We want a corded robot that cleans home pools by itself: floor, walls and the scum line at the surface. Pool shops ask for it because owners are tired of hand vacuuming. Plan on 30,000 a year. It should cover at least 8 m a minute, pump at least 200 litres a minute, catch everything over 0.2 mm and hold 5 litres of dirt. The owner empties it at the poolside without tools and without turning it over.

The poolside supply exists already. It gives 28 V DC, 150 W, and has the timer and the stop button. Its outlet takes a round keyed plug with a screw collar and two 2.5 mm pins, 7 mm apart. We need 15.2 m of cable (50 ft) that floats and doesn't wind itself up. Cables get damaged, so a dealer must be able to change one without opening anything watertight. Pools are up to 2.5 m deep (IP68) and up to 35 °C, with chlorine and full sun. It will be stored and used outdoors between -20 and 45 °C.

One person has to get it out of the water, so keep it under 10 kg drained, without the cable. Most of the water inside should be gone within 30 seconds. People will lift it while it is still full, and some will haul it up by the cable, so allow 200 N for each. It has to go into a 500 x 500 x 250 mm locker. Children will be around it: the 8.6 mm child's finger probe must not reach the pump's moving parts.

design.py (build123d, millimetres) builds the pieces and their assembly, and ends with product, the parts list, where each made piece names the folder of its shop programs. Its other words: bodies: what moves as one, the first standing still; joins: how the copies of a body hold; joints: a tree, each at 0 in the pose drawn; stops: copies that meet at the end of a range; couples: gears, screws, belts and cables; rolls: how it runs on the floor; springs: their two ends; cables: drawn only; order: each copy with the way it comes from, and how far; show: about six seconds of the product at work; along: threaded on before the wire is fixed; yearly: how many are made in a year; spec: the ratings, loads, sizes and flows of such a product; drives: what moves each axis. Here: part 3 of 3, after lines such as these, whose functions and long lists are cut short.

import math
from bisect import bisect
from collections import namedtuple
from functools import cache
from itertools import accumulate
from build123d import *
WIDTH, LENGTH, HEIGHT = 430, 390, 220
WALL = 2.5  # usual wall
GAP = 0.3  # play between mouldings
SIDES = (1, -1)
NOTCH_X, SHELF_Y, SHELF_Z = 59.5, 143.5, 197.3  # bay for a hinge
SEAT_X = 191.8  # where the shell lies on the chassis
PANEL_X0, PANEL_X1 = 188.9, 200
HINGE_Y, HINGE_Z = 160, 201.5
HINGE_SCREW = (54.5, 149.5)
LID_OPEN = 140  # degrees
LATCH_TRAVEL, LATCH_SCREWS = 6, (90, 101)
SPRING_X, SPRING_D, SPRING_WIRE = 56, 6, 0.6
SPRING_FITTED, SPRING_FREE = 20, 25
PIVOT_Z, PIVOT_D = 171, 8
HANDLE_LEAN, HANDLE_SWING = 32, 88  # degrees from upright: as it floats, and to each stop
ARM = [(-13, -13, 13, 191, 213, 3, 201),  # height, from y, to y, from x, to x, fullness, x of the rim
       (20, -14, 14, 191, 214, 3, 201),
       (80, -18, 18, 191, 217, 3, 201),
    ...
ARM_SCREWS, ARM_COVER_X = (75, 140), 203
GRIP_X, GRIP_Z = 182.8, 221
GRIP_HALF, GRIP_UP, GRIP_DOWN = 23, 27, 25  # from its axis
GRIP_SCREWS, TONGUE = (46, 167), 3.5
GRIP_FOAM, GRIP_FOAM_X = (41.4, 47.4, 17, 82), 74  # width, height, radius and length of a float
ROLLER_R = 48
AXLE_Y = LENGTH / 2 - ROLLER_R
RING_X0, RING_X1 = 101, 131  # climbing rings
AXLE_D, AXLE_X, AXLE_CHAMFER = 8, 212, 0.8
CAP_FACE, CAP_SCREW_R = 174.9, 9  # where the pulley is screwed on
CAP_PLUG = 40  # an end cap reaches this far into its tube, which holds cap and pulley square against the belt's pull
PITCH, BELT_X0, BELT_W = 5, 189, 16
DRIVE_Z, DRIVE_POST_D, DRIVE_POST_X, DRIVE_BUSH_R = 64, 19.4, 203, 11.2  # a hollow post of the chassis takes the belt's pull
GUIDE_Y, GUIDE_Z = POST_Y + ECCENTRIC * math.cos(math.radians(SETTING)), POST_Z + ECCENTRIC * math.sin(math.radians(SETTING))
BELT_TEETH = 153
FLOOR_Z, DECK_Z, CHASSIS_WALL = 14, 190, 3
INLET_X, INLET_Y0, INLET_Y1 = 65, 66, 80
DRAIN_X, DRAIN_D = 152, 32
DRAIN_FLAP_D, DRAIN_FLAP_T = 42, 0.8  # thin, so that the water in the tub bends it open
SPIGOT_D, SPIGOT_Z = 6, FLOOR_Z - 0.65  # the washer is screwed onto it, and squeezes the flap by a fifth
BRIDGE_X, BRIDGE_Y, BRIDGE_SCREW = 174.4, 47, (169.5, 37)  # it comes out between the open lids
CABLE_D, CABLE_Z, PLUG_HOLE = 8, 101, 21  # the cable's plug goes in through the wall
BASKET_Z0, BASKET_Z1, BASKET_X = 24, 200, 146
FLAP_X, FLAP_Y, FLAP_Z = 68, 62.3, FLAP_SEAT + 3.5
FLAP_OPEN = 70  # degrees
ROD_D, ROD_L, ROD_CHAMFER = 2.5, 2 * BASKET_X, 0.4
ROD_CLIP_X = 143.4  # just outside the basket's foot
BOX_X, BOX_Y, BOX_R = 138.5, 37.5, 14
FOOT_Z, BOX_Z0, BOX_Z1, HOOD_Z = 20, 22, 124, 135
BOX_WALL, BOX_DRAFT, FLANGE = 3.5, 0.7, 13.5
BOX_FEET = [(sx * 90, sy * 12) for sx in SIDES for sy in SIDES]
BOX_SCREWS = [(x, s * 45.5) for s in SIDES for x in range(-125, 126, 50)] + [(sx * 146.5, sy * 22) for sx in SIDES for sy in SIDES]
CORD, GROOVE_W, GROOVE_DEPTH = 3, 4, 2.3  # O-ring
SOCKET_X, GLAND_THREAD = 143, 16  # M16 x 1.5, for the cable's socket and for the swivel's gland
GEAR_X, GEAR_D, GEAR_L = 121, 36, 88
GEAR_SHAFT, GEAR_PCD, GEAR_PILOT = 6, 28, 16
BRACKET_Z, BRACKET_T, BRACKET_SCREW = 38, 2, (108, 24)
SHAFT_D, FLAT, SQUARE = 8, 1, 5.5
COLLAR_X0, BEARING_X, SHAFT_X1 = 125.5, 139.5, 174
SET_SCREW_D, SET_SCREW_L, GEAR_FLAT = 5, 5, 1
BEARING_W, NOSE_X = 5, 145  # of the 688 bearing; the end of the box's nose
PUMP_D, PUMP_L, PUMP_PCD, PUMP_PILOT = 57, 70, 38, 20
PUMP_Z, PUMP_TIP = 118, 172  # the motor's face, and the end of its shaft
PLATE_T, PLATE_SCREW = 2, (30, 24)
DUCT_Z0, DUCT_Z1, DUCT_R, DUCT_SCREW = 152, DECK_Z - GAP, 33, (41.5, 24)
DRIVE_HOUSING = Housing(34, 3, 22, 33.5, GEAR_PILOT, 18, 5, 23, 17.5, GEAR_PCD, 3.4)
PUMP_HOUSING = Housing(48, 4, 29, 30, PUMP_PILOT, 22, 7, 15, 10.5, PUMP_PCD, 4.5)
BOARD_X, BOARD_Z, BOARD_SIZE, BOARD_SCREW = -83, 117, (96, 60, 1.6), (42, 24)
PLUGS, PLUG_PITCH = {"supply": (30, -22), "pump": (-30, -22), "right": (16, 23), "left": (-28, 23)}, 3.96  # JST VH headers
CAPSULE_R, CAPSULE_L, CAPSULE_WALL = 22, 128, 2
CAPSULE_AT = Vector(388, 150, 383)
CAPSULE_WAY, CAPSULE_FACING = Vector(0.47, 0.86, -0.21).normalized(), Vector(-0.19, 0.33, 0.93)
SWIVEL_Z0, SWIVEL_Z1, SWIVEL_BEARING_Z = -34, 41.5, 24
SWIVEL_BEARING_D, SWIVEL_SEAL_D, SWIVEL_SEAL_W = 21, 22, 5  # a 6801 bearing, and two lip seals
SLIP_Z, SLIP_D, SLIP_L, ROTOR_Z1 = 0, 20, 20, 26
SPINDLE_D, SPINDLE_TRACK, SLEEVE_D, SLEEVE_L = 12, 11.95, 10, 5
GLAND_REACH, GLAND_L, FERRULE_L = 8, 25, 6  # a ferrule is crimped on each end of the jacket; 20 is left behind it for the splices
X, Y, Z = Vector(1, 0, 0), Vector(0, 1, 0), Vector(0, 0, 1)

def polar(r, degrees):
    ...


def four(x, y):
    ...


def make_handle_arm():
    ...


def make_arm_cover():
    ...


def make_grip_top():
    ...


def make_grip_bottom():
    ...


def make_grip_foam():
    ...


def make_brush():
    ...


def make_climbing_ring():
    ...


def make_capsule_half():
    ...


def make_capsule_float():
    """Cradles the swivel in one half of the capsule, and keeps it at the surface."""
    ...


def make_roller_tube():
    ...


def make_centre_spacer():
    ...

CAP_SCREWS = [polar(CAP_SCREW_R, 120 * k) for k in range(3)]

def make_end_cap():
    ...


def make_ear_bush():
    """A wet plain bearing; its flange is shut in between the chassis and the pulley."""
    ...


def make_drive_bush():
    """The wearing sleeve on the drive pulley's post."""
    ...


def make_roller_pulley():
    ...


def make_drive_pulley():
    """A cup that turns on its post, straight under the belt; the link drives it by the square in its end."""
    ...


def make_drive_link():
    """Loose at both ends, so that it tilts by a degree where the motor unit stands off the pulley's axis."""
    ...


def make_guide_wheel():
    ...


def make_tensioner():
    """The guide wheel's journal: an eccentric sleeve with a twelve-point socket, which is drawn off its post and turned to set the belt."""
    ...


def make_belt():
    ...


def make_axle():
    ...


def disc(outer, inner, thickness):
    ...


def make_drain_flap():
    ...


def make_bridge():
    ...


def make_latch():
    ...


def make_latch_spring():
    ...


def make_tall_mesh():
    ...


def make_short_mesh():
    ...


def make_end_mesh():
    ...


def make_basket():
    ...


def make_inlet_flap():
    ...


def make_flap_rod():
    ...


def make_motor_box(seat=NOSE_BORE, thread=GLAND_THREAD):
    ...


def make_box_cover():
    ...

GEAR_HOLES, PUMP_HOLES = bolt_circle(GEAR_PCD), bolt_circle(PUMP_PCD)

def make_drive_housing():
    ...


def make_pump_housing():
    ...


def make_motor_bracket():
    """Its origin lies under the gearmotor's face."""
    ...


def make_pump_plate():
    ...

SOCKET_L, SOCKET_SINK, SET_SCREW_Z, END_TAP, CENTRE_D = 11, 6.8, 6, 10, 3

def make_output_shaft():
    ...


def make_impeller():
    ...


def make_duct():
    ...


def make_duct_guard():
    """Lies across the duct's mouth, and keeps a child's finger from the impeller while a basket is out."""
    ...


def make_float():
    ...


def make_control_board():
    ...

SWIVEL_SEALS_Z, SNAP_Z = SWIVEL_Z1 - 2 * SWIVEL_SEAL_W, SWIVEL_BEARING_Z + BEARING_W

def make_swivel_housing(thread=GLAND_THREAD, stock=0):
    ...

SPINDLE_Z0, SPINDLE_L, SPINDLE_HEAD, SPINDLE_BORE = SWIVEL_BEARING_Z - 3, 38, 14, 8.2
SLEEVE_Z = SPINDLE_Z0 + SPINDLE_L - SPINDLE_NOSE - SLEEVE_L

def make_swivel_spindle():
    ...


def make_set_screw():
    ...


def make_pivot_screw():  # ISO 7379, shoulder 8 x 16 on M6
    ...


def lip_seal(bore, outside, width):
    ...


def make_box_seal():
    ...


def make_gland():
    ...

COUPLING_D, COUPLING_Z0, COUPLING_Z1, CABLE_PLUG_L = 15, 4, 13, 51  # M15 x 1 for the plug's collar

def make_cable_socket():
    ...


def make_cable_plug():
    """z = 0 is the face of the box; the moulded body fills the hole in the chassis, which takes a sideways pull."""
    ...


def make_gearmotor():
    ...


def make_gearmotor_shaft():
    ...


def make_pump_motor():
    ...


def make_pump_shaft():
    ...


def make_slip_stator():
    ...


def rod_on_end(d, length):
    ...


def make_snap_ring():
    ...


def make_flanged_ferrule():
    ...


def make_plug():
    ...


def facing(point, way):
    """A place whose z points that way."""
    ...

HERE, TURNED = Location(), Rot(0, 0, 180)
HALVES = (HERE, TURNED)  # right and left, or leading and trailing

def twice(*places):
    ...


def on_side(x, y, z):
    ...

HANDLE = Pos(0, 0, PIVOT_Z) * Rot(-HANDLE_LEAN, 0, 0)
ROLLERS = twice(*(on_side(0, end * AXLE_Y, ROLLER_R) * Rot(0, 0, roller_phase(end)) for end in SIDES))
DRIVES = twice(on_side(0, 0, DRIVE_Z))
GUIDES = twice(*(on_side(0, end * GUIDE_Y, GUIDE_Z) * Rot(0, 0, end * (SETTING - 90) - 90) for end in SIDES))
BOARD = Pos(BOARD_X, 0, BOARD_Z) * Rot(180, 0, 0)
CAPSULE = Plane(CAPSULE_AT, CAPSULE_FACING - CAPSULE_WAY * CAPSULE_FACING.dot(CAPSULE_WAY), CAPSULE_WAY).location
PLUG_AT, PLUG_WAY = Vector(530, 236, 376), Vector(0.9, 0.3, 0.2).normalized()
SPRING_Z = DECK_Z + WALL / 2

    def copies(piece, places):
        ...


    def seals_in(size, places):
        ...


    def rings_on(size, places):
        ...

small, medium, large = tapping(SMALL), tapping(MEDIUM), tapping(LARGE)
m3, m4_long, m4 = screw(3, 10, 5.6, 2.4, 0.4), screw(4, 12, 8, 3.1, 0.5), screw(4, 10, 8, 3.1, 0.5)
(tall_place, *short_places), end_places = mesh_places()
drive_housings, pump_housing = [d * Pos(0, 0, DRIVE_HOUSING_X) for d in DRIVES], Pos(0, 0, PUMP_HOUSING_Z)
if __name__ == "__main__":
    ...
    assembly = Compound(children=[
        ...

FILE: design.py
        *copies(medium, twice(*(facing((s * HINGE_SCREW[0], HINGE_SCREW[1], SHELF_Z - WALL), -Z) for s in SIDES))),  # Hinge screw
        HERE * make_bridge(),  # Bridge-1
        *copies(medium, [Pos(x, y, DECK_Z + WALL) for x, y in four(*BRIDGE_SCREW)]),  # Bridge screw
        *copies(make_latch(), HALVES),  # Latch
        *copies(make_latch_spring(), twice(on_side(SPRING_X, 0, SPRING_Z))),  # Latch spring
        *copies(disc(9, 3.2, 0.8), twice(*(Pos(x, 0, DECK_Z - GAP - 0.8) for x in LATCH_SCREWS))),  # Latch washer
        *copies(small, twice(*(facing((x, 0, DECK_Z - GAP - 0.8), -Z) for x in LATCH_SCREWS))),  # Latch screw
        *copies(make_basket(), HALVES),  # Basket
        *copies(make_tall_mesh(), twice(tall_place)),  # Tall filter mesh
        *copies(make_short_mesh(), twice(*short_places)),  # Short filter mesh
        *copies(make_end_mesh(), twice(*end_places)),  # End filter mesh
        *copies(make_inlet_flap(), HALVES),  # Inlet flap
        *copies(make_flap_rod(), twice(on_side(0, FLAP_Y, FLAP_Z))),  # Flap rod
        *copies(disc(7, ROD_D, 0.6), twice(*(facing((s * ROD_CLIP_X, FLAP_Y, FLAP_Z), s * X) for s in SIDES))),  # Rod clip
        *copies(make_drain_flap(), twice(Pos(DRAIN_X, 0, FLOOR_Z - DRAIN_FLAP_T))),  # Drain flap
        *copies(disc(9, 3.2, 0.8), twice(Pos(DRAIN_X, 0, SPIGOT_Z - 0.8))),  # Drain washer
        *copies(small, twice(facing((DRAIN_X, 0, SPIGOT_Z - 0.8), -Z))),  # Drain screw
        *copies(make_handle_arm(), [HANDLE * half for half in HALVES]),  # Handle arm
        *copies(make_arm_cover(), [HANDLE * half for half in HALVES]),  # Arm cover
        *copies(small, [HANDLE * place for place in twice(*(facing((ARM[0][6], 0, z), -X) for z in ARM_SCREWS))]),  # Arm screw
        HANDLE * make_grip_top(),  # Grip top-1
        HANDLE * make_grip_bottom(),  # Grip bottom-1
        *copies(make_grip_foam(), [HANDLE * place for place in twice(on_side(GRIP_FOAM_X, 0, GRIP_Z + (GRIP_UP - GRIP_DOWN) / 2))]),  # Grip float
        *copies(medium, [HANDLE * place for place in twice(*(facing((x, 0, GRIP_Z - TONGUE / 2 - WALL), -Z) for x in GRIP_SCREWS))]),  # Grip screw
        *copies(disc(9, 6, 12), twice(on_side(SEAT_X - 12, 0, PIVOT_Z))),  # Pivot insert
        *copies(make_pivot_screw(), twice(on_side(SEAT_X + 16, 0, PIVOT_Z))),  # Pivot screw
        *copies(make_axle(), twice(on_side(0, AXLE_Y, ROLLER_R))),  # Axle
        *copies(make_ear_bush(), ROLLERS),  # Ear bush
        *copies(make_roller_tube(), ROLLERS),  # Roller tube
        *copies(make_centre_spacer(), ROLLERS),  # Centre spacer
        *copies(make_end_cap(), ROLLERS),  # Roller end cap
        *copies(make_brush(), ROLLERS),  # Brush
        *copies(make_climbing_ring(), [r * Pos(0, 0, RING_X0) for r in ROLLERS]),  # Climbing ring
        *copies(make_roller_pulley(), ROLLERS),  # Roller pulley
        *copies(small, [r * Pos(x, y, CAP_FACE + WALL) for r in ROLLERS for x, y in CAP_SCREWS]),  # Pulley screw
        *copies(make_belt(), twice(on_side(BELT_X0, 0, 0))),  # Belt
        *copies(make_guide_wheel(), GUIDES),  # Guide wheel
        *copies(make_tensioner(), GUIDES),  # Tension sleeve
        *copies(make_drive_bush(), DRIVES),  # Drive bush
        *copies(make_drive_pulley(), DRIVES),  # Drive pulley
        *copies(make_drive_link(), DRIVES),  # Drive link
        Pos(0, 0, PUMP_TIP + WALL) * m4,  # Hub screw-1
        HERE * make_motor_box(),  # Motor box-1
        HERE * make_box_cover(),  # Box cover-1
        Pos(0, 0, BOX_Z1 - GROOVE_DEPTH / 2) * make_box_seal(),  # Box O-ring-1
        *copies(medium, [Pos(x, y, BOX_Z1 + BOX_WALL) for x, y in BOX_SCREWS]),  # Box screw
        *copies(medium, [facing((x, y, FLOOR_Z + CHASSIS_WALL), -Z) for x, y in BOX_FEET]),  # Foot screw
        *copies(make_gearmotor(), [d * Pos(0, 0, GEAR_X) for d in DRIVES]),  # Gearmotor
        *copies(make_gearmotor_shaft(), [d * Pos(0, 0, GEAR_X) for d in DRIVES]),  # Gearmotor shaft
        *copies(make_motor_bracket(), twice(Pos(GEAR_X, 0, BRACKET_Z))),  # Motor bracket
        *copies(m3, [h * Pos(x, y, DRIVE_HOUSING.flange_t) for h in drive_housings for x, y in GEAR_HOLES]),  # Gearmotor screw, thread lock
        *copies(medium, twice(*(Pos(BRACKET_SCREW[0], s * BRACKET_SCREW[1], BRACKET_Z + BRACKET_T) for s in SIDES))),  # Bracket screw
        *copies(make_output_shaft(), [d * Pos(0, 0, COLLAR_X0) for d in DRIVES]),  # Output shaft
        *copies(make_set_screw(), [d * facing((GEAR_SHAFT / 2 - GEAR_FLAT + SET_SCREW_L, 0, COLLAR_X0 + SET_SCREW_Z), X) for d in DRIVES]),  # Set screw
        *copies(disc(16, 11, BEARING_W), [d * Pos(0, 0, BEARING_X) for d in DRIVES]),  # Shaft bearing outer
        *copies(disc(10.6, SHAFT_D, BEARING_W), [d * Pos(0, 0, BEARING_X) for d in DRIVES]),  # Shaft bearing inner
        *copies(make_drive_housing(), drive_housings),  # Drive housing
        *seals_in(DRIVE_HOUSING, drive_housings),  # Shaft seal
        *rings_on(DRIVE_HOUSING, drive_housings),  # Drive O-ring
        pump_housing * make_pump_housing(),  # Pump housing-1
        *seals_in(PUMP_HOUSING, [pump_housing]),  # Pump seal
        *rings_on(PUMP_HOUSING, [pump_housing]),  # Pump O-ring
        Pos(0, 0, PUMP_Z) * make_pump_motor(),  # Pump motor-1
        Pos(0, 0, PUMP_Z) * make_pump_shaft(),  # Pump shaft-1
        Pos(0, 0, PUMP_Z) * make_pump_plate(),  # Pump plate-1

        *copies(m4_long, [pump_housing * Pos(x, y, PUMP_HOUSING.flange_t) for x, y in PUMP_HOLES]),  # Pump screw, thread lock
        *copies(medium, [facing((x, y, PUMP_Z), -Z) for x, y in four(*PLATE_SCREW)]),  # Plate screw
        HERE * make_impeller(),  # Impeller-1
        HERE * make_duct_guard(),  # Duct guard-1
        HERE * make_duct(),  # Duct-1
        *copies(medium, [Pos(x, y, DUCT_Z0 + WALL) for x, y in four(*DUCT_SCREW)]),  # Duct screw
        *copies(make_float(), HALVES),  # Trim float
        BOARD * make_control_board(),  # Control board-1
        *copies(small, [BOARD * Pos(x, y, BOARD_SIZE[2]) for x, y in four(*BOARD_SCREW)]),  # Board screw
        on_side(SOCKET_X, 0, CABLE_Z) * make_cable_socket(),  # Cable socket-1
        on_side(SOCKET_X, 0, CABLE_Z) * make_cable_plug(),  # Cable plug-1
        CAPSULE * facing((0, 0, SWIVEL_Z0), -Z) * make_gland(),  # Cable gland-1
        CAPSULE * Pos(0, 0, SWIVEL_Z0 + GLAND_REACH) * make_flanged_ferrule(),  # Flanged ferrule-1
        *copies(make_capsule_float(), [CAPSULE * half for half in HALVES]),  # Capsule float
        *copies(make_capsule_half(), [CAPSULE * half for half in HALVES]),  # Capsule half
        CAPSULE * make_swivel_housing(),  # Swivel housing-1
        CAPSULE * Pos(0, 0, SLIP_Z) * make_slip_stator(),  # Slip ring stator-1
        CAPSULE * Pos(0, 0, SLIP_Z + 4.1) * rod_on_end(SLEEVE_D - 0.1, ROTOR_Z1 - SLIP_Z - 4.1),  # Slip ring rotor-1
        CAPSULE * Pos(0, 0, SPINDLE_Z0) * make_swivel_spindle(),  # Swivel spindle-1
        CAPSULE * Pos(0, 0, SLEEVE_Z) * disc(SLEEVE_D + 0.5, CABLE_D, SLEEVE_L),  # Cable grommet-1
        CAPSULE * Pos(0, 0, SLEEVE_Z - FERRULE_L) * disc(SLEEVE_D - 0.2, CABLE_D, FERRULE_L),  # Cable ferrule-1
        CAPSULE * Pos(0, 0, SWIVEL_BEARING_Z) * disc(SWIVEL_BEARING_D, 15.3, BEARING_W),  # Swivel bearing outer-1
        CAPSULE * Pos(0, 0, SWIVEL_BEARING_Z) * disc(14.9, SPINDLE_D, BEARING_W),  # Swivel bearing inner-1
        CAPSULE * Pos(0, 0, SNAP_Z) * make_snap_ring(),  # Snap ring-1
        *copies(lip_seal(SPINDLE_D, SWIVEL_SEAL_D, SWIVEL_SEAL_W), [CAPSULE * Pos(0, 0, SWIVEL_SEALS_Z + k * SWIVEL_SEAL_W) for k in (0, 1)]),  # Swivel seal
        facing(PLUG_AT, PLUG_WAY) * make_plug(),  # Supply plug-1
    ])


# ---------------------------------------------------------------- product

def each(name, *numbers):
    """Copies of a piece: all up to one number, or those that are listed."""
    return [f"{name}-{k}" for k in (range(1, numbers[0] + 1) if len(numbers) == 1 else numbers)]


def share(name, k, count):
    """The k-th set of so many copies."""
    return [f"{name}-{count * (k - 1) + i}" for i in range(1, count + 1)]


def made(name, material, finish, **more):
    return {name: {"folder": name.lower().replace(" ", "_"), "material": material, "finish": finish, **more}}


def bought(what, *names, **more):
    return {name: {"bought": what, **more} for name in names}


def tapped(d, pitch, points, start, end, male=False):
    return [{"male": male, "d": d, "pitch": pitch, "from": [*at, start], "to": [*at, end]} for at in points]


def put(copies, way=None, travel=30, **more):
    return {"put": [copies] if isinstance(copies, str) else copies,
            **({"from": list(way), "travel": travel} if way is not None else {}), **more}


def group(name, steps, way=None, travel=30, **more):
    return [{"group": name, "steps": steps}, put("@" + name, way, travel, **more)]


def hinge(name, moves, at, axis, on="frame", **more):
    return {"name": name, "type": "hinge", "on": on, "moves": moves, "at": list(at), "axis": list(axis), **more}


def cable(d, finish, points, first, last, body="frame"):
    """A cable through points; first and last are its directions at the ends."""
    points = [Vector(p) for p in points]
    ways = [Vector(first), *((b - p).normalized() + (p - a).normalized() for a, p, b in zip(points, points[1:], points[2:])), Vector(last)]
    return {"d": d, "finish": finish,
            "through": [[body, [round(v, 1) for v in p], [round(v, 2) for v in w.normalized()]] for p, w in zip(points, ways)]}


WHITE, DARK, GREY, BLACK, NATURAL, STEEL = "white plastic", "#3c4046 plastic", "#63666b plastic", "black plastic", "#ecebe2 plastic", "stainless steel"
SIDE_NAMES, END_NAMES = (("right", 1, 1), ("left", 2, -1)), (("front", 1, 1), ("rear", 2, -1))  # name, copy, sign
ROLLER_NAMES = [("right front", 1, 1), ("right rear", 1, -1), ("left rear", -1, -1), ("left front", -1, 1)]  # name, side, end
ARM_WAY = Vector(0, *polar(1, 90 - HANDLE_LEAN))
CLIP_WAY = Plane(CAPSULE).y_dir
GEARMOTOR = "brushed DC gear motor 36 mm, 28 V 20 W, 3500 rpm, geared 76:1, 2 N m, with suppression capacitors"
PUMP_MOTOR = "brushed DC motor 57 mm, 28 V 80 W, 2800 rpm, 0.27 N m, two ball bearings, stainless shaft, " \
             "with suppression capacitors and a thermal cut-out at 120 C"
SLIP_RING = "capsule slip ring 20 mm, 2 x 10 A"
LIP_SEAL = "radial lip seal {} x {} x {}, NBR, rubber-covered, with a 316 spring"  # each pair is packed with waterproof grease

pieces = {
    **made("Chassis", "ABS", BLACK), **made("Upper shell", "ASA", WHITE), **made("Corner insert", "ASA", GREY),
    **made("Left corner insert", "ASA", GREY),
    **made("Side panel", "ASA", WHITE), **made("Cable side panel", "ASA", WHITE), **made("Side insert", "ASA", DARK),
    **made("Left side insert", "ASA", DARK),
    **made("Side cover", "ASA", GREY), **made("Lid", "ASA", DARK), **made("Outlet arc", "ASA", "#17c4c9 plastic"),
    **made("Hinge block", "PP-GF30", DARK),
    **made("Bridge", "ABS", BLACK), **made("Latch", "acetal (POM)", BLACK), **made("Latch spring", "stainless steel 304", STEEL),
    **made("Basket", "PP", WHITE), **made("Inlet flap", "acetal (POM)", BLACK), **made("Flap rod", "stainless steel 316", STEEL),
    **made("Drain flap", "rubber EPDM", "black rubber"),
    # polyester monofilament cloth, 180 microns
    **made("Tall filter mesh", "fabric", "white fabric"), **made("Short filter mesh", "fabric", "white fabric"),
    **made("End filter mesh", "fabric", "white fabric"),
    **made("Handle arm", "PP-GF30", "#4b4d52 plastic"), **made("Arm cover", "PP-GF30", "#4b4d52 plastic"),
    **made("Grip top", "ASA", WHITE), **made("Grip bottom", "ASA", WHITE),
    # closed-cell foam; the trim floats leave the robot about 4 N heavier than water
    **made("Grip float", "foam", "white foam"), **made("Trim float", "foam", "white foam"),
    **made("Capsule float", "foam", "white foam"),
    **made("Axle", "stainless steel 316", STEEL), **made("Ear bush", "PP", DARK), **made("Roller tube", "PP", BLACK),
    **made("Centre spacer", "acetal (POM)", BLACK),
    **made("Roller end cap", "acetal (POM)", GREY),
    **made("Climbing ring", "foam", "#77797d foam"),  # open-cell PVA, which soaks full and grips wet tiles
    **made("Brush", "TPE", BLACK),
    **made("Roller pulley", "acetal (POM)", NATURAL), **made("Drive pulley", "acetal (POM)", NATURAL),
    **made("Guide wheel", "acetal (POM)", NATURAL),
    **made("Tension sleeve", "PP", DARK), **made("Drive bush", "PP", DARK), **made("Drive link", "PP-GF30", BLACK),
    **made("Motor box", "PP-GF30", BLACK,
           threads=[{"male": False, "d": GLAND_THREAD, "pitch": 1.5, "from": [SOCKET_X, 0, CABLE_Z], "to": [BOX_X - BOX_WALL, 0, CABLE_Z]}]),
    **made("Box cover", "PP-GF30", BLACK), **made("Impeller", "PP-GF30", BLACK), **made("Duct", "PP-GF30", BLACK),
    **made("Duct guard", "PP-GF30", BLACK),
    **made("Motor bracket", "galvanised steel DX51D", "zinc steel"), **made("Pump plate", "galvanised steel DX51D", "zinc steel"),
    # motor, plate or bracket, and housing are screwed together with heat paste
    **made("Drive housing", "aluminium 6061-T6", "dark grey anodised aluminium"),
    **made("Pump housing", "aluminium 6061-T6", "dark grey anodised aluminium"),
    **made("Output shaft", "stainless steel 316", STEEL), **made("Control board", "FR4", "green plastic"),
    **made("Capsule half", "PP", "#d3b48e plastic"), **made("Swivel spindle", "stainless steel 316", STEEL),
    **made("Swivel housing", "acetal (POM)", BLACK, threads=tapped(GLAND_THREAD, 1.5, [(0, 0)], SWIVEL_Z0, SWIVEL_Z0 + 7)),
    **bought("TAPPING 2.9x9.5", "Corner screw", "Insert screw", "Arc screw", "Latch screw", "Drain screw", "Arm screw",
             "Pulley screw", "Board screw", finish=STEEL, material="stainless steel 316"),
    **bought("TAPPING 3.5x13", "Shell screw", "Panel screw", "Hinge screw", "Bridge screw", "Grip screw", "Box screw", "Foot screw",
             "Bracket screw", "Plate screw", "Duct screw", finish=STEEL, material="stainless steel 316"),
    **bought("TAPPING 4.2x16", "Side cover screw", finish=STEEL, material="stainless steel 316"),
    # every machine screw, the hub screw and the set screws too, goes in with thread lock
    **bought("ISO7045 M4x10", "Hub screw", finish=STEEL, material="stainless steel 316"),
    **bought("ISO7045 M4x12", "Pump screw, thread lock"), **bought("ISO7045 M3x10", "Gearmotor screw, thread lock"),
    **bought("ISO4026 M5x5", "Set screw", finish=STEEL, material="stainless steel 316"),
    **bought("ISO2338 3x20", "Hinge pin", finish=STEEL, material="stainless steel 316"),
    **bought("push-on retaining clip for a rod of 2.5, A4", "Rod clip", finish=STEEL, material="stainless steel 316"),
    **bought("washer DIN 9021 M3, A4", "Latch washer", "Drain washer", finish=STEEL, material="stainless steel 316"),
    **bought("shoulder screw ISO 7379 8 x 16, M6, A4, with a nylon locking patch", "Pivot screw", finish=STEEL,
             material="stainless steel 316", threads=tapped(6, 1, [(0, 0)], -16, -27, male=True)),
    **bought("knurled threaded insert M6 x 12, A4", "Pivot insert", finish=STEEL,
             material="stainless steel 316", threads=tapped(6, 1, [(0, 0)], 12, 0)),
    **bought(f"timing belt T5, 5 mm pitch, {BELT_TEETH} teeth, 16 wide, polyurethane with aramid cords",
             "Belt", finish="#9a9c9e rubber", material="TPU", grams=28),
    **bought(GEARMOTOR, "Gearmotor", finish="zinc steel", material="steel", grams=440, threads=tapped(3, 0.5, GEAR_HOLES, 0, -7)),
    **bought(GEARMOTOR, "Gearmotor shaft", finish=STEEL, material="stainless steel 304", grams=10),
    **bought(PUMP_MOTOR, "Pump motor", finish="black paint", material="steel", grams=820, threads=tapped(4, 0.7, PUMP_HOLES, 0, -9)),
    **bought(PUMP_MOTOR, "Pump shaft", finish=STEEL, material="stainless steel 316", grams=32,
             threads=tapped(4, 0.7, [(0, 0)], PUMP_TIP - PUMP_Z, PUMP_TIP - PUMP_Z - END_TAP)),
    **bought("BEARING 688", "Shaft bearing outer", "Shaft bearing inner"),
    **bought("BEARING 6801", "Swivel bearing outer", "Swivel bearing inner"),
    **{name: {"bought": LIP_SEAL.format(*size), "finish": "black rubber", "material": "rubber NBR"}
       for name, size in (("Shaft seal", (SHAFT_D, DRIVE_HOUSING.seal_d, DRIVE_HOUSING.seal_w)),
                          ("Pump seal", (SHAFT_D, PUMP_HOUSING.seal_d, PUMP_HOUSING.seal_w)),
                          ("Swivel seal", (SPINDLE_D, SWIVEL_SEAL_D, SWIVEL_SEAL_W)))},
    **bought("O-ring 19 x 2, EPDM", "Drive O-ring", finish="black rubber", material="rubber EPDM"),
    **bought("O-ring 26 x 2, EPDM", "Pump O-ring", finish="black rubber", material="rubber EPDM"),
    **bought("O-ring 215 x 3, EPDM", "Box O-ring", finish="black rubber", material="rubber EPDM"),
    **bought("GLAND M16", "Cable gland"),
    **bought("keyed panel socket M16 x 1.5 with sealing washer and leads, 2 poles, 10 A, IP68", "Cable socket", finish=BLACK,
             material="PA6", grams=9, threads=tapped(GLAND_THREAD, 1.5, [(0, 0)], 0, -GLAND_REACH, male=True)
             + tapped(COUPLING_D, 1, [(0, 0)], COUPLING_Z0, COUPLING_Z1, male=True)),
    **bought("keyed plug with screw collar and strain relief, moulded onto the cable, 2 poles, 10 A, IP68", "Cable plug", finish=BLACK,
             material="PA6", grams=16, threads=tapped(COUPLING_D, 1, [(0, 0)], COUPLING_Z0, COUPLING_Z1)),
    **bought("sealing sleeve 8 x 10.5 x 5, EPDM", "Cable grommet", finish="black rubber", material="rubber EPDM"),  # squeezed by 20%
    **bought("crimp ferrule for a cable of 8, A4", "Cable ferrule", finish=STEEL, material="stainless steel 316"),
    **bought("crimp ferrule with a flange, for a cable of 8, A4", "Flanged ferrule", finish=STEEL, material="stainless steel 316"),
    **bought("snap ring for a bore of 21, 1 thick, without lugs, stainless", "Snap ring", finish=STEEL,
             material="stainless spring steel 301", flexible=True),
    **bought(SLIP_RING, "Slip ring stator", finish=BLACK, material="PC", grams=12),
    **bought(SLIP_RING, "Slip ring rotor", finish="brass", material="brass", grams=5),
    **bought("keyed round plug with screw collar, 2 poles, 10 A, IP68", "Supply plug", finish=BLACK, material="PA6", grams=22),
}

bodies, joints, couples, stops, springs = {"frame": ["Chassis-1"]}, [], [], [], []
# The cable's pull runs from ferrule to spindle, bearing, snap ring, housing, gland and ferrule; seals, slip ring and capsule take none
# Bushes, spacers, caps and pins are a light press, which holds them for assembly; in use their neighbours shut them in
joins = [["Slip ring stator-1", "Swivel housing-1", "press"], ["Swivel bearing outer-1", "Swivel housing-1", "press"],
         ["Swivel bearing inner-1", "Swivel spindle-1", "press"],
         ["Slip ring rotor-1", "Swivel spindle-1", "glue"], ["Cable grommet-1", "Swivel spindle-1", "press"],
         ["Capsule half-1", "Capsule half-2", "snap"],
         *([s, "Swivel housing-1", "press"] for s in each("Swivel seal", 2)),
         *([s, f"Drive housing-{k}", "press"] for k in (1, 2) for s in share("Shaft seal", k, 2)),
         *([s, "Pump housing-1", "press"] for s in each("Pump seal", 2)),
         *([s, "Chassis-1", "press"] for s in each("Ear bush", 4) + each("Drive bush", 2) + each("Pivot insert", 2))]

for side, k, sign in SIDE_NAMES:
    drive, latch = f"{side} drive", f"{side} latch"
    bodies[drive] = [f"{n}-{k}" for n in ("Gearmotor shaft", "Output shaft", "Set screw", "Shaft bearing inner",
                                          "Drive link", "Drive pulley")]
    joins.append([f"Shaft bearing inner-{k}", f"Output shaft-{k}", "press"])
    joints.append(hinge(drive, drive, (sign * BEARING_X, 0, DRIVE_Z), X))
    bodies[latch] = [f"Latch-{k}", *share("Latch washer", k, 2), *share("Latch screw", k, 2)]
    joints.append({"name": latch, "type": "slide", "on": "frame", "moves": latch, "at": [sign * LATCH_SCREWS[0], 0, DECK_Z],
                   "axis": [-sign, 0, 0], "range": [0, LATCH_TRAVEL]})
    springs.append({"copy": f"Latch spring-{k}", "from": ["frame", [sign * SPRING_X, 0, SPRING_Z]],
                    "to": [latch, [sign * (SPRING_X + SPRING_FITTED), 0, SPRING_Z]]})
    stops += [{"joint": latch, "at": at, "between": [f"Latch-{k}", "Bridge-1"]} for at in (0, LATCH_TRAVEL)]

for k, (name, side, end) in enumerate(ROLLER_NAMES, 1):
    roller, guide, drive, own = f"{name} roller", f"{name} guide wheel", f"{name.split()[0]} drive", 1 if side > 0 else 2
    bodies[roller] = [*(f"{n}-{k}" for n in ("Roller tube", "Centre spacer", "Roller end cap", "Brush", "Climbing ring", "Roller pulley")),
                      *share("Pulley screw", k, 3)]
    bodies[guide] = [f"Guide wheel-{k}"]
    joins += [[f"Centre spacer-{k}", f"Roller tube-{k}", "press"], [f"Roller end cap-{k}", f"Roller tube-{k}", "press"],
              [f"Climbing ring-{k}", f"Brush-{k}", "press"]]
    joints += [hinge(roller, roller, (side * CAP_FACE, end * AXLE_Y, ROLLER_R), X),
               hinge(guide, guide, (side * (BELT_X0 + BELT_W / 2), end * GUIDE_Y, GUIDE_Z), X)]
    couples += [{"follows": roller, "drive": drive, "between": [f"Roller pulley-{k}", f"Drive pulley-{own}"], "belt": f"Belt-{own}"},
                {"follows": guide, "drive": drive, "between": [f"Guide wheel-{k}", f"Drive pulley-{own}"],
                 "belt": f"Belt-{own}", "crossed": True}]

bodies["impeller"] = ["Pump shaft-1", "Impeller-1", "Hub screw-1"]
bodies["handle"] = [*each("Handle arm", 2), *each("Arm cover", 2), *each("Arm screw", 4), "Grip top-1",
                    "Grip bottom-1", *each("Grip float", 2), *each("Grip screw", 4)]
bodies["swivel"] = ["Swivel spindle-1", "Slip ring rotor-1", "Swivel bearing inner-1", "Cable grommet-1", "Cable ferrule-1"]
joints += [hinge("impeller", "impeller", (0, 0, PUMP_Z), Z), hinge("swivel", "swivel", CAPSULE_AT, CAPSULE_WAY),
           hinge("handle", "handle", (0, 0, PIVOT_Z), X, range=[HANDLE_LEAN - HANDLE_SWING, HANDLE_LEAN + HANDLE_SWING], holds_by="posed")]
stops += [{"joint": "handle", "at": HANDLE_LEAN + s * HANDLE_SWING, "between": ["Arm cover-1", "Cable side panel-1"]} for s in SIDES]

for end, k, sign in END_NAMES:
    lid, basket, flap = f"{end} lid", f"{end} basket", f"{end} inlet flap"
    released = {"handle": HANDLE_LEAN, f"{SIDE_NAMES[k - 1][0]} latch": LATCH_TRAVEL}  # one hand on its latch, one on its arc
    meshes = [f"Tall filter mesh-{k}", *share("Short filter mesh", k, 2), *share("End filter mesh", k, 2)]
    bodies[lid] = [f"Lid-{k}", f"Outlet arc-{k}", *share("Arc screw", k, 2)]
    bodies[basket] = [f"Basket-{k}", f"Flap rod-{k}", *share("Rod clip", k, 2), *meshes]
    bodies[flap] = [f"Inlet flap-{k}"]
    joins += [*([clip, f"Flap rod-{k}", "clamp"] for clip in share("Rod clip", k, 2)),
              *([f"Basket-{k}", mesh, "overmould"] for mesh in meshes),
              *([pin, f"Hinge block-{k}", "press"] for pin in share("Hinge pin", k, 2))]
    # the shut lids hold the baskets down on their guides
    joints += [hinge(lid, lid, (0, sign * HINGE_Y, HINGE_Z), -sign * X, range=[0, LID_OPEN], after=released),
               {"name": basket, "type": "slide", "on": "frame", "moves": basket, "at": [0, sign * INLET_Y0, BASKET_Z0],
                "axis": [0, 0, 1], "range": [0, BASKET_Z1],
                "comes_out": True, "holds_by": "hand", "after": {**released, lid: LID_OPEN}},
               hinge(flap, flap, (0, sign * FLAP_Y, FLAP_Z), sign * X, on=basket, range=[0, FLAP_OPEN], holds_by="load")]
    stops += [{"joint": lid, "at": 0, "between": [f"Lid-{k}", "Upper shell-1"]},
              {"joint": lid, "at": LID_OPEN, "between": [f"Lid-{k}", "Upper shell-1"]},
              *({"joint": flap, "at": at, "between": [f"Inlet flap-{k}", f"Basket-{k}"]} for at in (0, FLAP_OPEN))]

# Order of assembly: the dry motor unit first, which is tested by itself; the finished cable is plugged in once it is in the chassis.
unit = [put("Motor box-1"), put("Cable socket-1", X)]
for side, k, sign in SIDE_NAMES:
    # the bearing is pressed on its shaft on the bench, the housing slides over it, and the seals go on last
    shaft = group(f"{side} shaft", [put(f"Output shaft-{k}"), put([f"Shaft bearing outer-{k}", f"Shaft bearing inner-{k}"], sign * X, 40)],
                  sign * X)
    gearmotor = [put([f"Gearmotor-{k}", f"Gearmotor shaft-{k}"]), put(f"Motor bracket-{k}", sign * X, 40), *shaft,
                 put(f"Set screw-{k}", sign * Y, 10), put(f"Drive housing-{k}", sign * X, 55),
                 put(share("Gearmotor screw, thread lock", k, 4), sign * X, 60), *(put(seal, sign * X) for seal in share("Shaft seal", k, 2))]
    # the housing is pushed 5 too far for its O-ring to go on outside, and is drawn back through the nose's lead-in
    through = {copy: [sign * 5, 0, 0] for step in gearmotor + shaft[0]["steps"] for copy in step.get("put", []) if copy[0] != "@"}
    unit += [*group(f"{side} gearmotor", gearmotor, path=[[-sign * 42, 0, 0], [0, 0, 100]]),
             put(f"Drive O-ring-{k}", sign * X, 40, aside=through), put(share("Bracket screw", k, 2), Z, 100)]
pump = group("pump motor", [put(["Pump motor-1", "Pump shaft-1"]), put("Pump plate-1", Z, 60), put("Pump housing-1", Z, 60),
                            put(each("Pump screw, thread lock", 4), Z, 60), put("Pump seal-1", Z, 40), put("Pump seal-2", Z, 40),
                            put("Pump O-ring-1", Z, 45)], -Z, 60)
unit += [put("Box O-ring-1", Z, 10),
         *group("box cover", [put("Box cover-1"), *pump, put(each("Plate screw", 4), -Z, 90), put("Control board-1", -Z, 80),
                              put(each("Board screw", 4), -Z, 90)], Z, 90),
         put(each("Box screw", len(BOX_SCREWS)), Z, 60), put("Duct guard-1", Z),
         put("Impeller-1", Z), put("Hub screw-1", Z), put("Duct-1", Z, 40),
         put(each("Duct screw", 4), Z, 55), put(each("Trim float", 2), Z, 60)]

order = [put("Chassis-1"), put(each("Drain flap", 2), -Z, 8), put(each("Drain washer", 2), -Z, 8), put(each("Drain screw", 2), -Z, 12)]
for _, k, sign in SIDE_NAMES:
    order.append(put([*share("Ear bush", k, 2), f"Drive bush-{k}", f"Pivot insert-{k}"], sign * X, 40))
order += [*group("motor unit", unit, Z, 180), put(each("Foot screw", 4), -Z, 20), put("Cable plug-1", X, 70)]
for (side, k, sign), panel in zip(SIDE_NAMES, ("Cable side panel-1", "Side panel-1")):
    order += [*group(f"{side} panel", [put(panel), put([f"Side insert-{k}", f"Left side insert-{k}"], sign * X, 15),
                                       put(share("Insert screw", k, 2), -sign * X, 20)], sign * X, 40),
              put(share("Panel screw", k, 4), path=[[-sign * 70, 0, 0], [0, 0, 100]])]
for k, (name, side, end) in enumerate(ROLLER_NAMES, 1):
    order += group(f"{name} roller", [put(f"Roller tube-{k}"), put(f"Roller end cap-{k}", side * X, CAP_PLUG + 10),
                                      put(f"Brush-{k}", -side * X, 165), put(f"Centre spacer-{k}", -side * X),
                                      put(f"Climbing ring-{k}", side * X, 80)], end * Y, 110)
    order += [put(f"Roller pulley-{k}", side * X, 45), put(share("Pulley screw", k, 3), side * X, 45)]
order.append(put(each("Axle", 2), X, 2 * AXLE_X + 5))
for _, k, sign in SIDE_NAMES:
    order += [put(f"Drive link-{k}", sign * X, 55), put(f"Drive pulley-{k}", sign * X),
              put(f"Belt-{k}", sign * X), put(share("Guide wheel", k, 2), sign * X),
              put(share("Tension sleeve", k, 2), sign * X), put(f"Side cover-{k}", sign * X, 40),
              put(share("Side cover screw", k, 2), sign * X, 40)]
bridge = [put("Bridge-1"), put(each("Latch", 2), Z), put(each("Latch washer", 4), -Z, 20),
          put(each("Latch screw", 4), -Z), put(each("Latch spring", 2), Z)]
top = [put("Upper shell-1"), *group("bridge", bridge, Z, 40), put(each("Bridge screw", 4), Z)]
drawn_back = {copy: [-sign * LATCH_TRAVEL, 0, 0] for side, _, sign in SIDE_NAMES for copy in bodies[f"{side} latch"]}
for end, k, sign in END_NAMES:
    meshes = [copy for copy in bodies[f"{end} basket"] if "mesh" in copy]
    clips = [put(clip, s * sign * X, 10) for clip, s in zip(share("Rod clip", k, 2), SIDES)]
    # the frame is moulded round its cloths, and not slid onto them
    order += group(f"{end} basket", [put(meshes), put(f"Basket-{k}", -Z, 180), put(f"Inlet flap-{k}", Z, 180),
                                     put(f"Flap rod-{k}", X, ROD_L), *clips], Z, 190)
    pins = [put(pin, s * sign * X, 15) for pin, s in zip(share("Hinge pin", k, 2), SIDES)]
    top += [put([f"Corner insert-{k}", f"Left corner insert-{k}"], sign * Y + Z * 0.05, 45), put(share("Corner screw", k, 2), -Z, 25),
            *group(f"{end} lid", [put(f"Lid-{k}"), put(f"Outlet arc-{k}", -Z), put(share("Arc screw", k, 2), -Z, 20),
                                  put(f"Hinge block-{k}", -Z, 20), *pins], Z, 40, aside=drawn_back),
            put(share("Hinge screw", k, 2), -Z, 115)]
order += group("top", top, Z, 135)
for side, k, sign in SIDE_NAMES:
    order += [put(share("Shell screw", k, 2), sign * X, 40),
              *group(f"{side} arm", [put(f"Handle arm-{k}"), put(f"Arm cover-{k}", -sign * X, 60),
                                     put(share("Arm screw", k, 2), -sign * X, 60)], sign * X, 70), put(f"Pivot screw-{k}", sign * X, 40)]
order += [put("Grip bottom-1", path=[list(-ARM_WAY * 22), list(ARM_WAY.cross(X) * 60)]), put(each("Grip float", 2), ARM_WAY, 60),
          put("Grip top-1", ARM_WAY, 40), put(each("Grip screw", 4), path=[list(-ARM_WAY * 40), list(ARM_WAY.cross(X) * 60)])]
# the bearing is pressed on the spindle on the bench, and goes into the housing by its outer ring
spindle = [put("Swivel spindle-1"), put(["Swivel bearing outer-1", "Swivel bearing inner-1"], CAPSULE_WAY, 40),
           put("Cable grommet-1", -CAPSULE_WAY, 40), put("Cable ferrule-1", -CAPSULE_WAY, 40)]
swivel = [put("Swivel housing-1"), put(["Slip ring stator-1", "Slip ring rotor-1"], CAPSULE_WAY, 50),
          *group("spindle", spindle, CAPSULE_WAY), put("Snap ring-1", CAPSULE_WAY, 35), put("Swivel seal-1", CAPSULE_WAY),
          put("Swivel seal-2", CAPSULE_WAY), put("Flanged ferrule-1", -CAPSULE_WAY), put("Cable gland-1", -CAPSULE_WAY)]
order += [*group("capsule", [put("Capsule half-1"), put("Capsule float-1", -CLIP_WAY), *group("swivel", swivel, -CLIP_WAY, 40),
                             put("Capsule float-2", -CLIP_WAY), put("Capsule half-2", -CLIP_WAY, 40)], Z, 50),
          put("Supply plug-1", PLUG_WAY, 50)]

# Electrics. The poolside supply gives 28 V DC, 5.4 A (150 W); it holds the timer and the stop button, which takes the 28 V off the cable,
# and it latches off on an overload or a short. The board's fuse of 7 A stands behind that, for a wrong or failed supply.
#   28 V       supply plug, floating cable (2 x 1.5 mm2), slip ring, cable plug and socket, J1, fuse; surge diode and bulk capacitors
#   5 V, 3.3 V regulators on the board, 20 mA: gate driver; controller, shunt amplifier, comparator and accelerometer (no cable)
#   right gearmotor  0.8 A, limited to 1.2 A   bridge U4, J2, red and black lead
#   left gearmotor   0.8 A, limited to 1.2 A   bridge U5, J3, red and black lead
#   pump motor       3.8 A, 5.9 A at the peak  transistor Q1 with freewheel diode, J4, red and black lead
# The cable drops 2 V. On the 26 V that are left the pump turns at 2620 rpm and takes 3.3 A (250 L/min), and the robot 4.9 A in all (9.6 m/min).
# Comparator U9 adds the three shunts and chops the pump when their sum passes 5.2 A, so the supply is never overdrawn: with both tracks
# at their limit the pump keeps 2.8 A, which is 94% of that speed, or its peak current at half duty.
# There are no brakes or encoders: a shunt in each motor's return tells the controller of a stall, or of air in the pump.
def on_capsule(z):
    return CAPSULE_AT + CAPSULE_WAY * z


def on_plug(name, pole):
    x, y = PLUGS[name]
    return BOARD_X + x + pole * PLUG_PITCH / 2, -y, BOARD_Z - BOARD_SIZE[2]


BLUE = "#1477f0 rubber"
SLACK = [(245, 0, CABLE_Z), (290, 0, 105), (314, -26, 130), (335, -66, 165), (327, -92, 192),
         (300, -127, 214), (310, -175, 246), (288, -209, 272), (308, -238, 298),
         (338, -207, 318), (367, -167, 345), (349, -96, 354), (357, -22, 375), (343, 42, 388)]
JACKET_Z0, JACKET_Z1 = SWIVEL_Z0 + GLAND_REACH + FERRULE_L, SLEEVE_Z - FERRULE_L  # where the two jackets end in the swivel
cables = [cable(CABLE_D, BLUE, [(SOCKET_X + 24, 0, CABLE_Z), (PANEL_X1, 0, CABLE_Z), *SLACK, on_capsule(-CAPSULE_L / 2), on_capsule(JACKET_Z0)],
                X, CAPSULE_WAY),
          cable(CABLE_D, BLUE, [on_capsule(JACKET_Z1), on_capsule(CAPSULE_L / 2), (470, 224, 366), PLUG_AT, PLUG_AT + PLUG_WAY * 12],
                CAPSULE_WAY, PLUG_WAY)]
# The leads in the box hang in loops, so that the cover can be lifted and turned over before they are unplugged.
for colour, pole in (("red", -1), ("black", 1)):
    finish, apart, terminal_z = f"{colour} plastic", pole * 1.5, PUMP_Z - PUMP_L + 5.4
    supply, pump, right, left = (on_plug(name, pole) for name in PLUGS)
    cables += [cable(2.4, finish, [(SOCKET_X - GLAND_REACH, apart, CABLE_Z), (116, apart, CABLE_Z), (92, 26 + apart, 82), (62, 27 + apart, 42),
                                   (22, 30.8, 66 + 2 * apart), (-22, 30.8, 66 + 2 * apart),
                                   (supply[0] + 4, 27, 72 + apart), (*supply[:2], 96), supply], -X, Z),
               cable(2, finish, [pump, (*pump[:2], 96), (pump[0] + 14, 27, 58), (-60, 18 + apart, 36),
                                 (-38, 8 * pole + 4, 40), (-29.5, 8 * pole, terminal_z)], -Z, X + Z),
               cable(1.6, finish, [right, (*right[:2], 96), (right[0] + 14, -27, 62), (-26, -29, 56 + apart), (-4, -31, 62 + apart),
                                   (16, -29, 72 + apart), (27, -21 + apart, 80 + apart),
                                   (31.5, 13 * pole - 3, 76), (32.5, 13 * pole, DRIVE_Z + 2)], -Z, -Z),
               cable(1.6, finish, [left, (*left[:2], 96), (left[0] + 12, -26, 54), (-72, -25 + apart, 50),
                                   (-48, -22 + apart, 84), (-33, -13 * pole - 2, 84),
                                   (-32.5, -13 * pole, DRIVE_Z + 2)], -Z, -Z),
               *(cable(2.4, finish, [on_capsule(z) + CLIP_WAY * apart for z in ends], CAPSULE_WAY, CAPSULE_WAY, body)
                 for body, ends in (("frame", (JACKET_Z0, SLIP_Z)), ("swivel", (ROTOR_Z1, JACKET_Z1))))]

DRIVE_SPEED = 3500 / 76 * 6  # degrees a second, which is 10.3 m/min over the floor
product = {
    "name": "Robotic corded pool cleaner",
    "yearly": 30000,
    "pieces": pieces, "bodies": bodies, "joins": joins, "joints": joints, "stops": stops,
    "couples": couples, "springs": springs, "cables": cables, "order": order,
    "drives": [*({"joint": f"{side} drive", "by": [f"Gearmotor-{k}", f"Gearmotor shaft-{k}"], "rated": 2,
                  "peak": 3.2, "speed": round(DRIVE_SPEED)} for side, k, _ in SIDE_NAMES),
               {"joint": "impeller", "by": ["Pump motor-1", "Pump shaft-1"], "rated": 0.27, "peak": 0.42, "speed": 2800 * 6}],
    "rolls": {"along": [0, 1, 0], "wheels": [[f"{name} roller", f"Climbing ring-{k}"] for k, (name, _, _) in enumerate(ROLLER_NAMES, 1)],
              "driven_by": "right front roller"},
    "show": [{"move": {"impeller": 1440, "front inlet flap": FLAP_OPEN, "rear inlet flap": FLAP_OPEN, "right drive": -420,
                       "left drive": -420, "handle": HANDLE_LEAN + 25, "swivel": 180}, "seconds": 2},
             {"move": {"impeller": 2880, "right drive": 0, "left drive": 0, "handle": 0, "swivel": 360}, "seconds": 2},
             {"move": {"handle": HANDLE_LEAN, "right latch": LATCH_TRAVEL, "front inlet flap": 0, "rear inlet flap": 0}, "seconds": 0.5},
             {"move": {"front lid": LID_OPEN, "left latch": LATCH_TRAVEL}, "seconds": 0.6},
             {"move": {"rear lid": LID_OPEN, "right latch": 0}, "seconds": 0.6},
             {"move": {"front basket": 150, "rear basket": 150, "left latch": 0}, "seconds": 0.8}],
    "spec": {"grams": 8800,
             "ambient": 65,  # in the dry box: of 52 W lost, about 30 leave by the three housings and the rest by its walls, to water of 35 C
             "volts": 28, "watts": 150, "ip": 68, "depth_m": 2.5, "use": "outdoor, wet", "celsius": [-20, 45],
             "flows": [{"of": "water", "in": [0, sign * (INLET_Y0 + INLET_Y1) / 2, FLOOR_Z + 1],
                        "out": [0, sign * 28, HEIGHT - 2], "open": {f"{end} inlet flap": FLAP_OPEN}}
                       for end, _, sign in END_NAMES],
             "loads": [{"on": "Grip top-1", "newtons": 200, "way": list(ARM_WAY)},
                       {"on": "Cable plug-1", "newtons": 200, "way": [1, 0, 0]}]},  # hauled out full of water
}
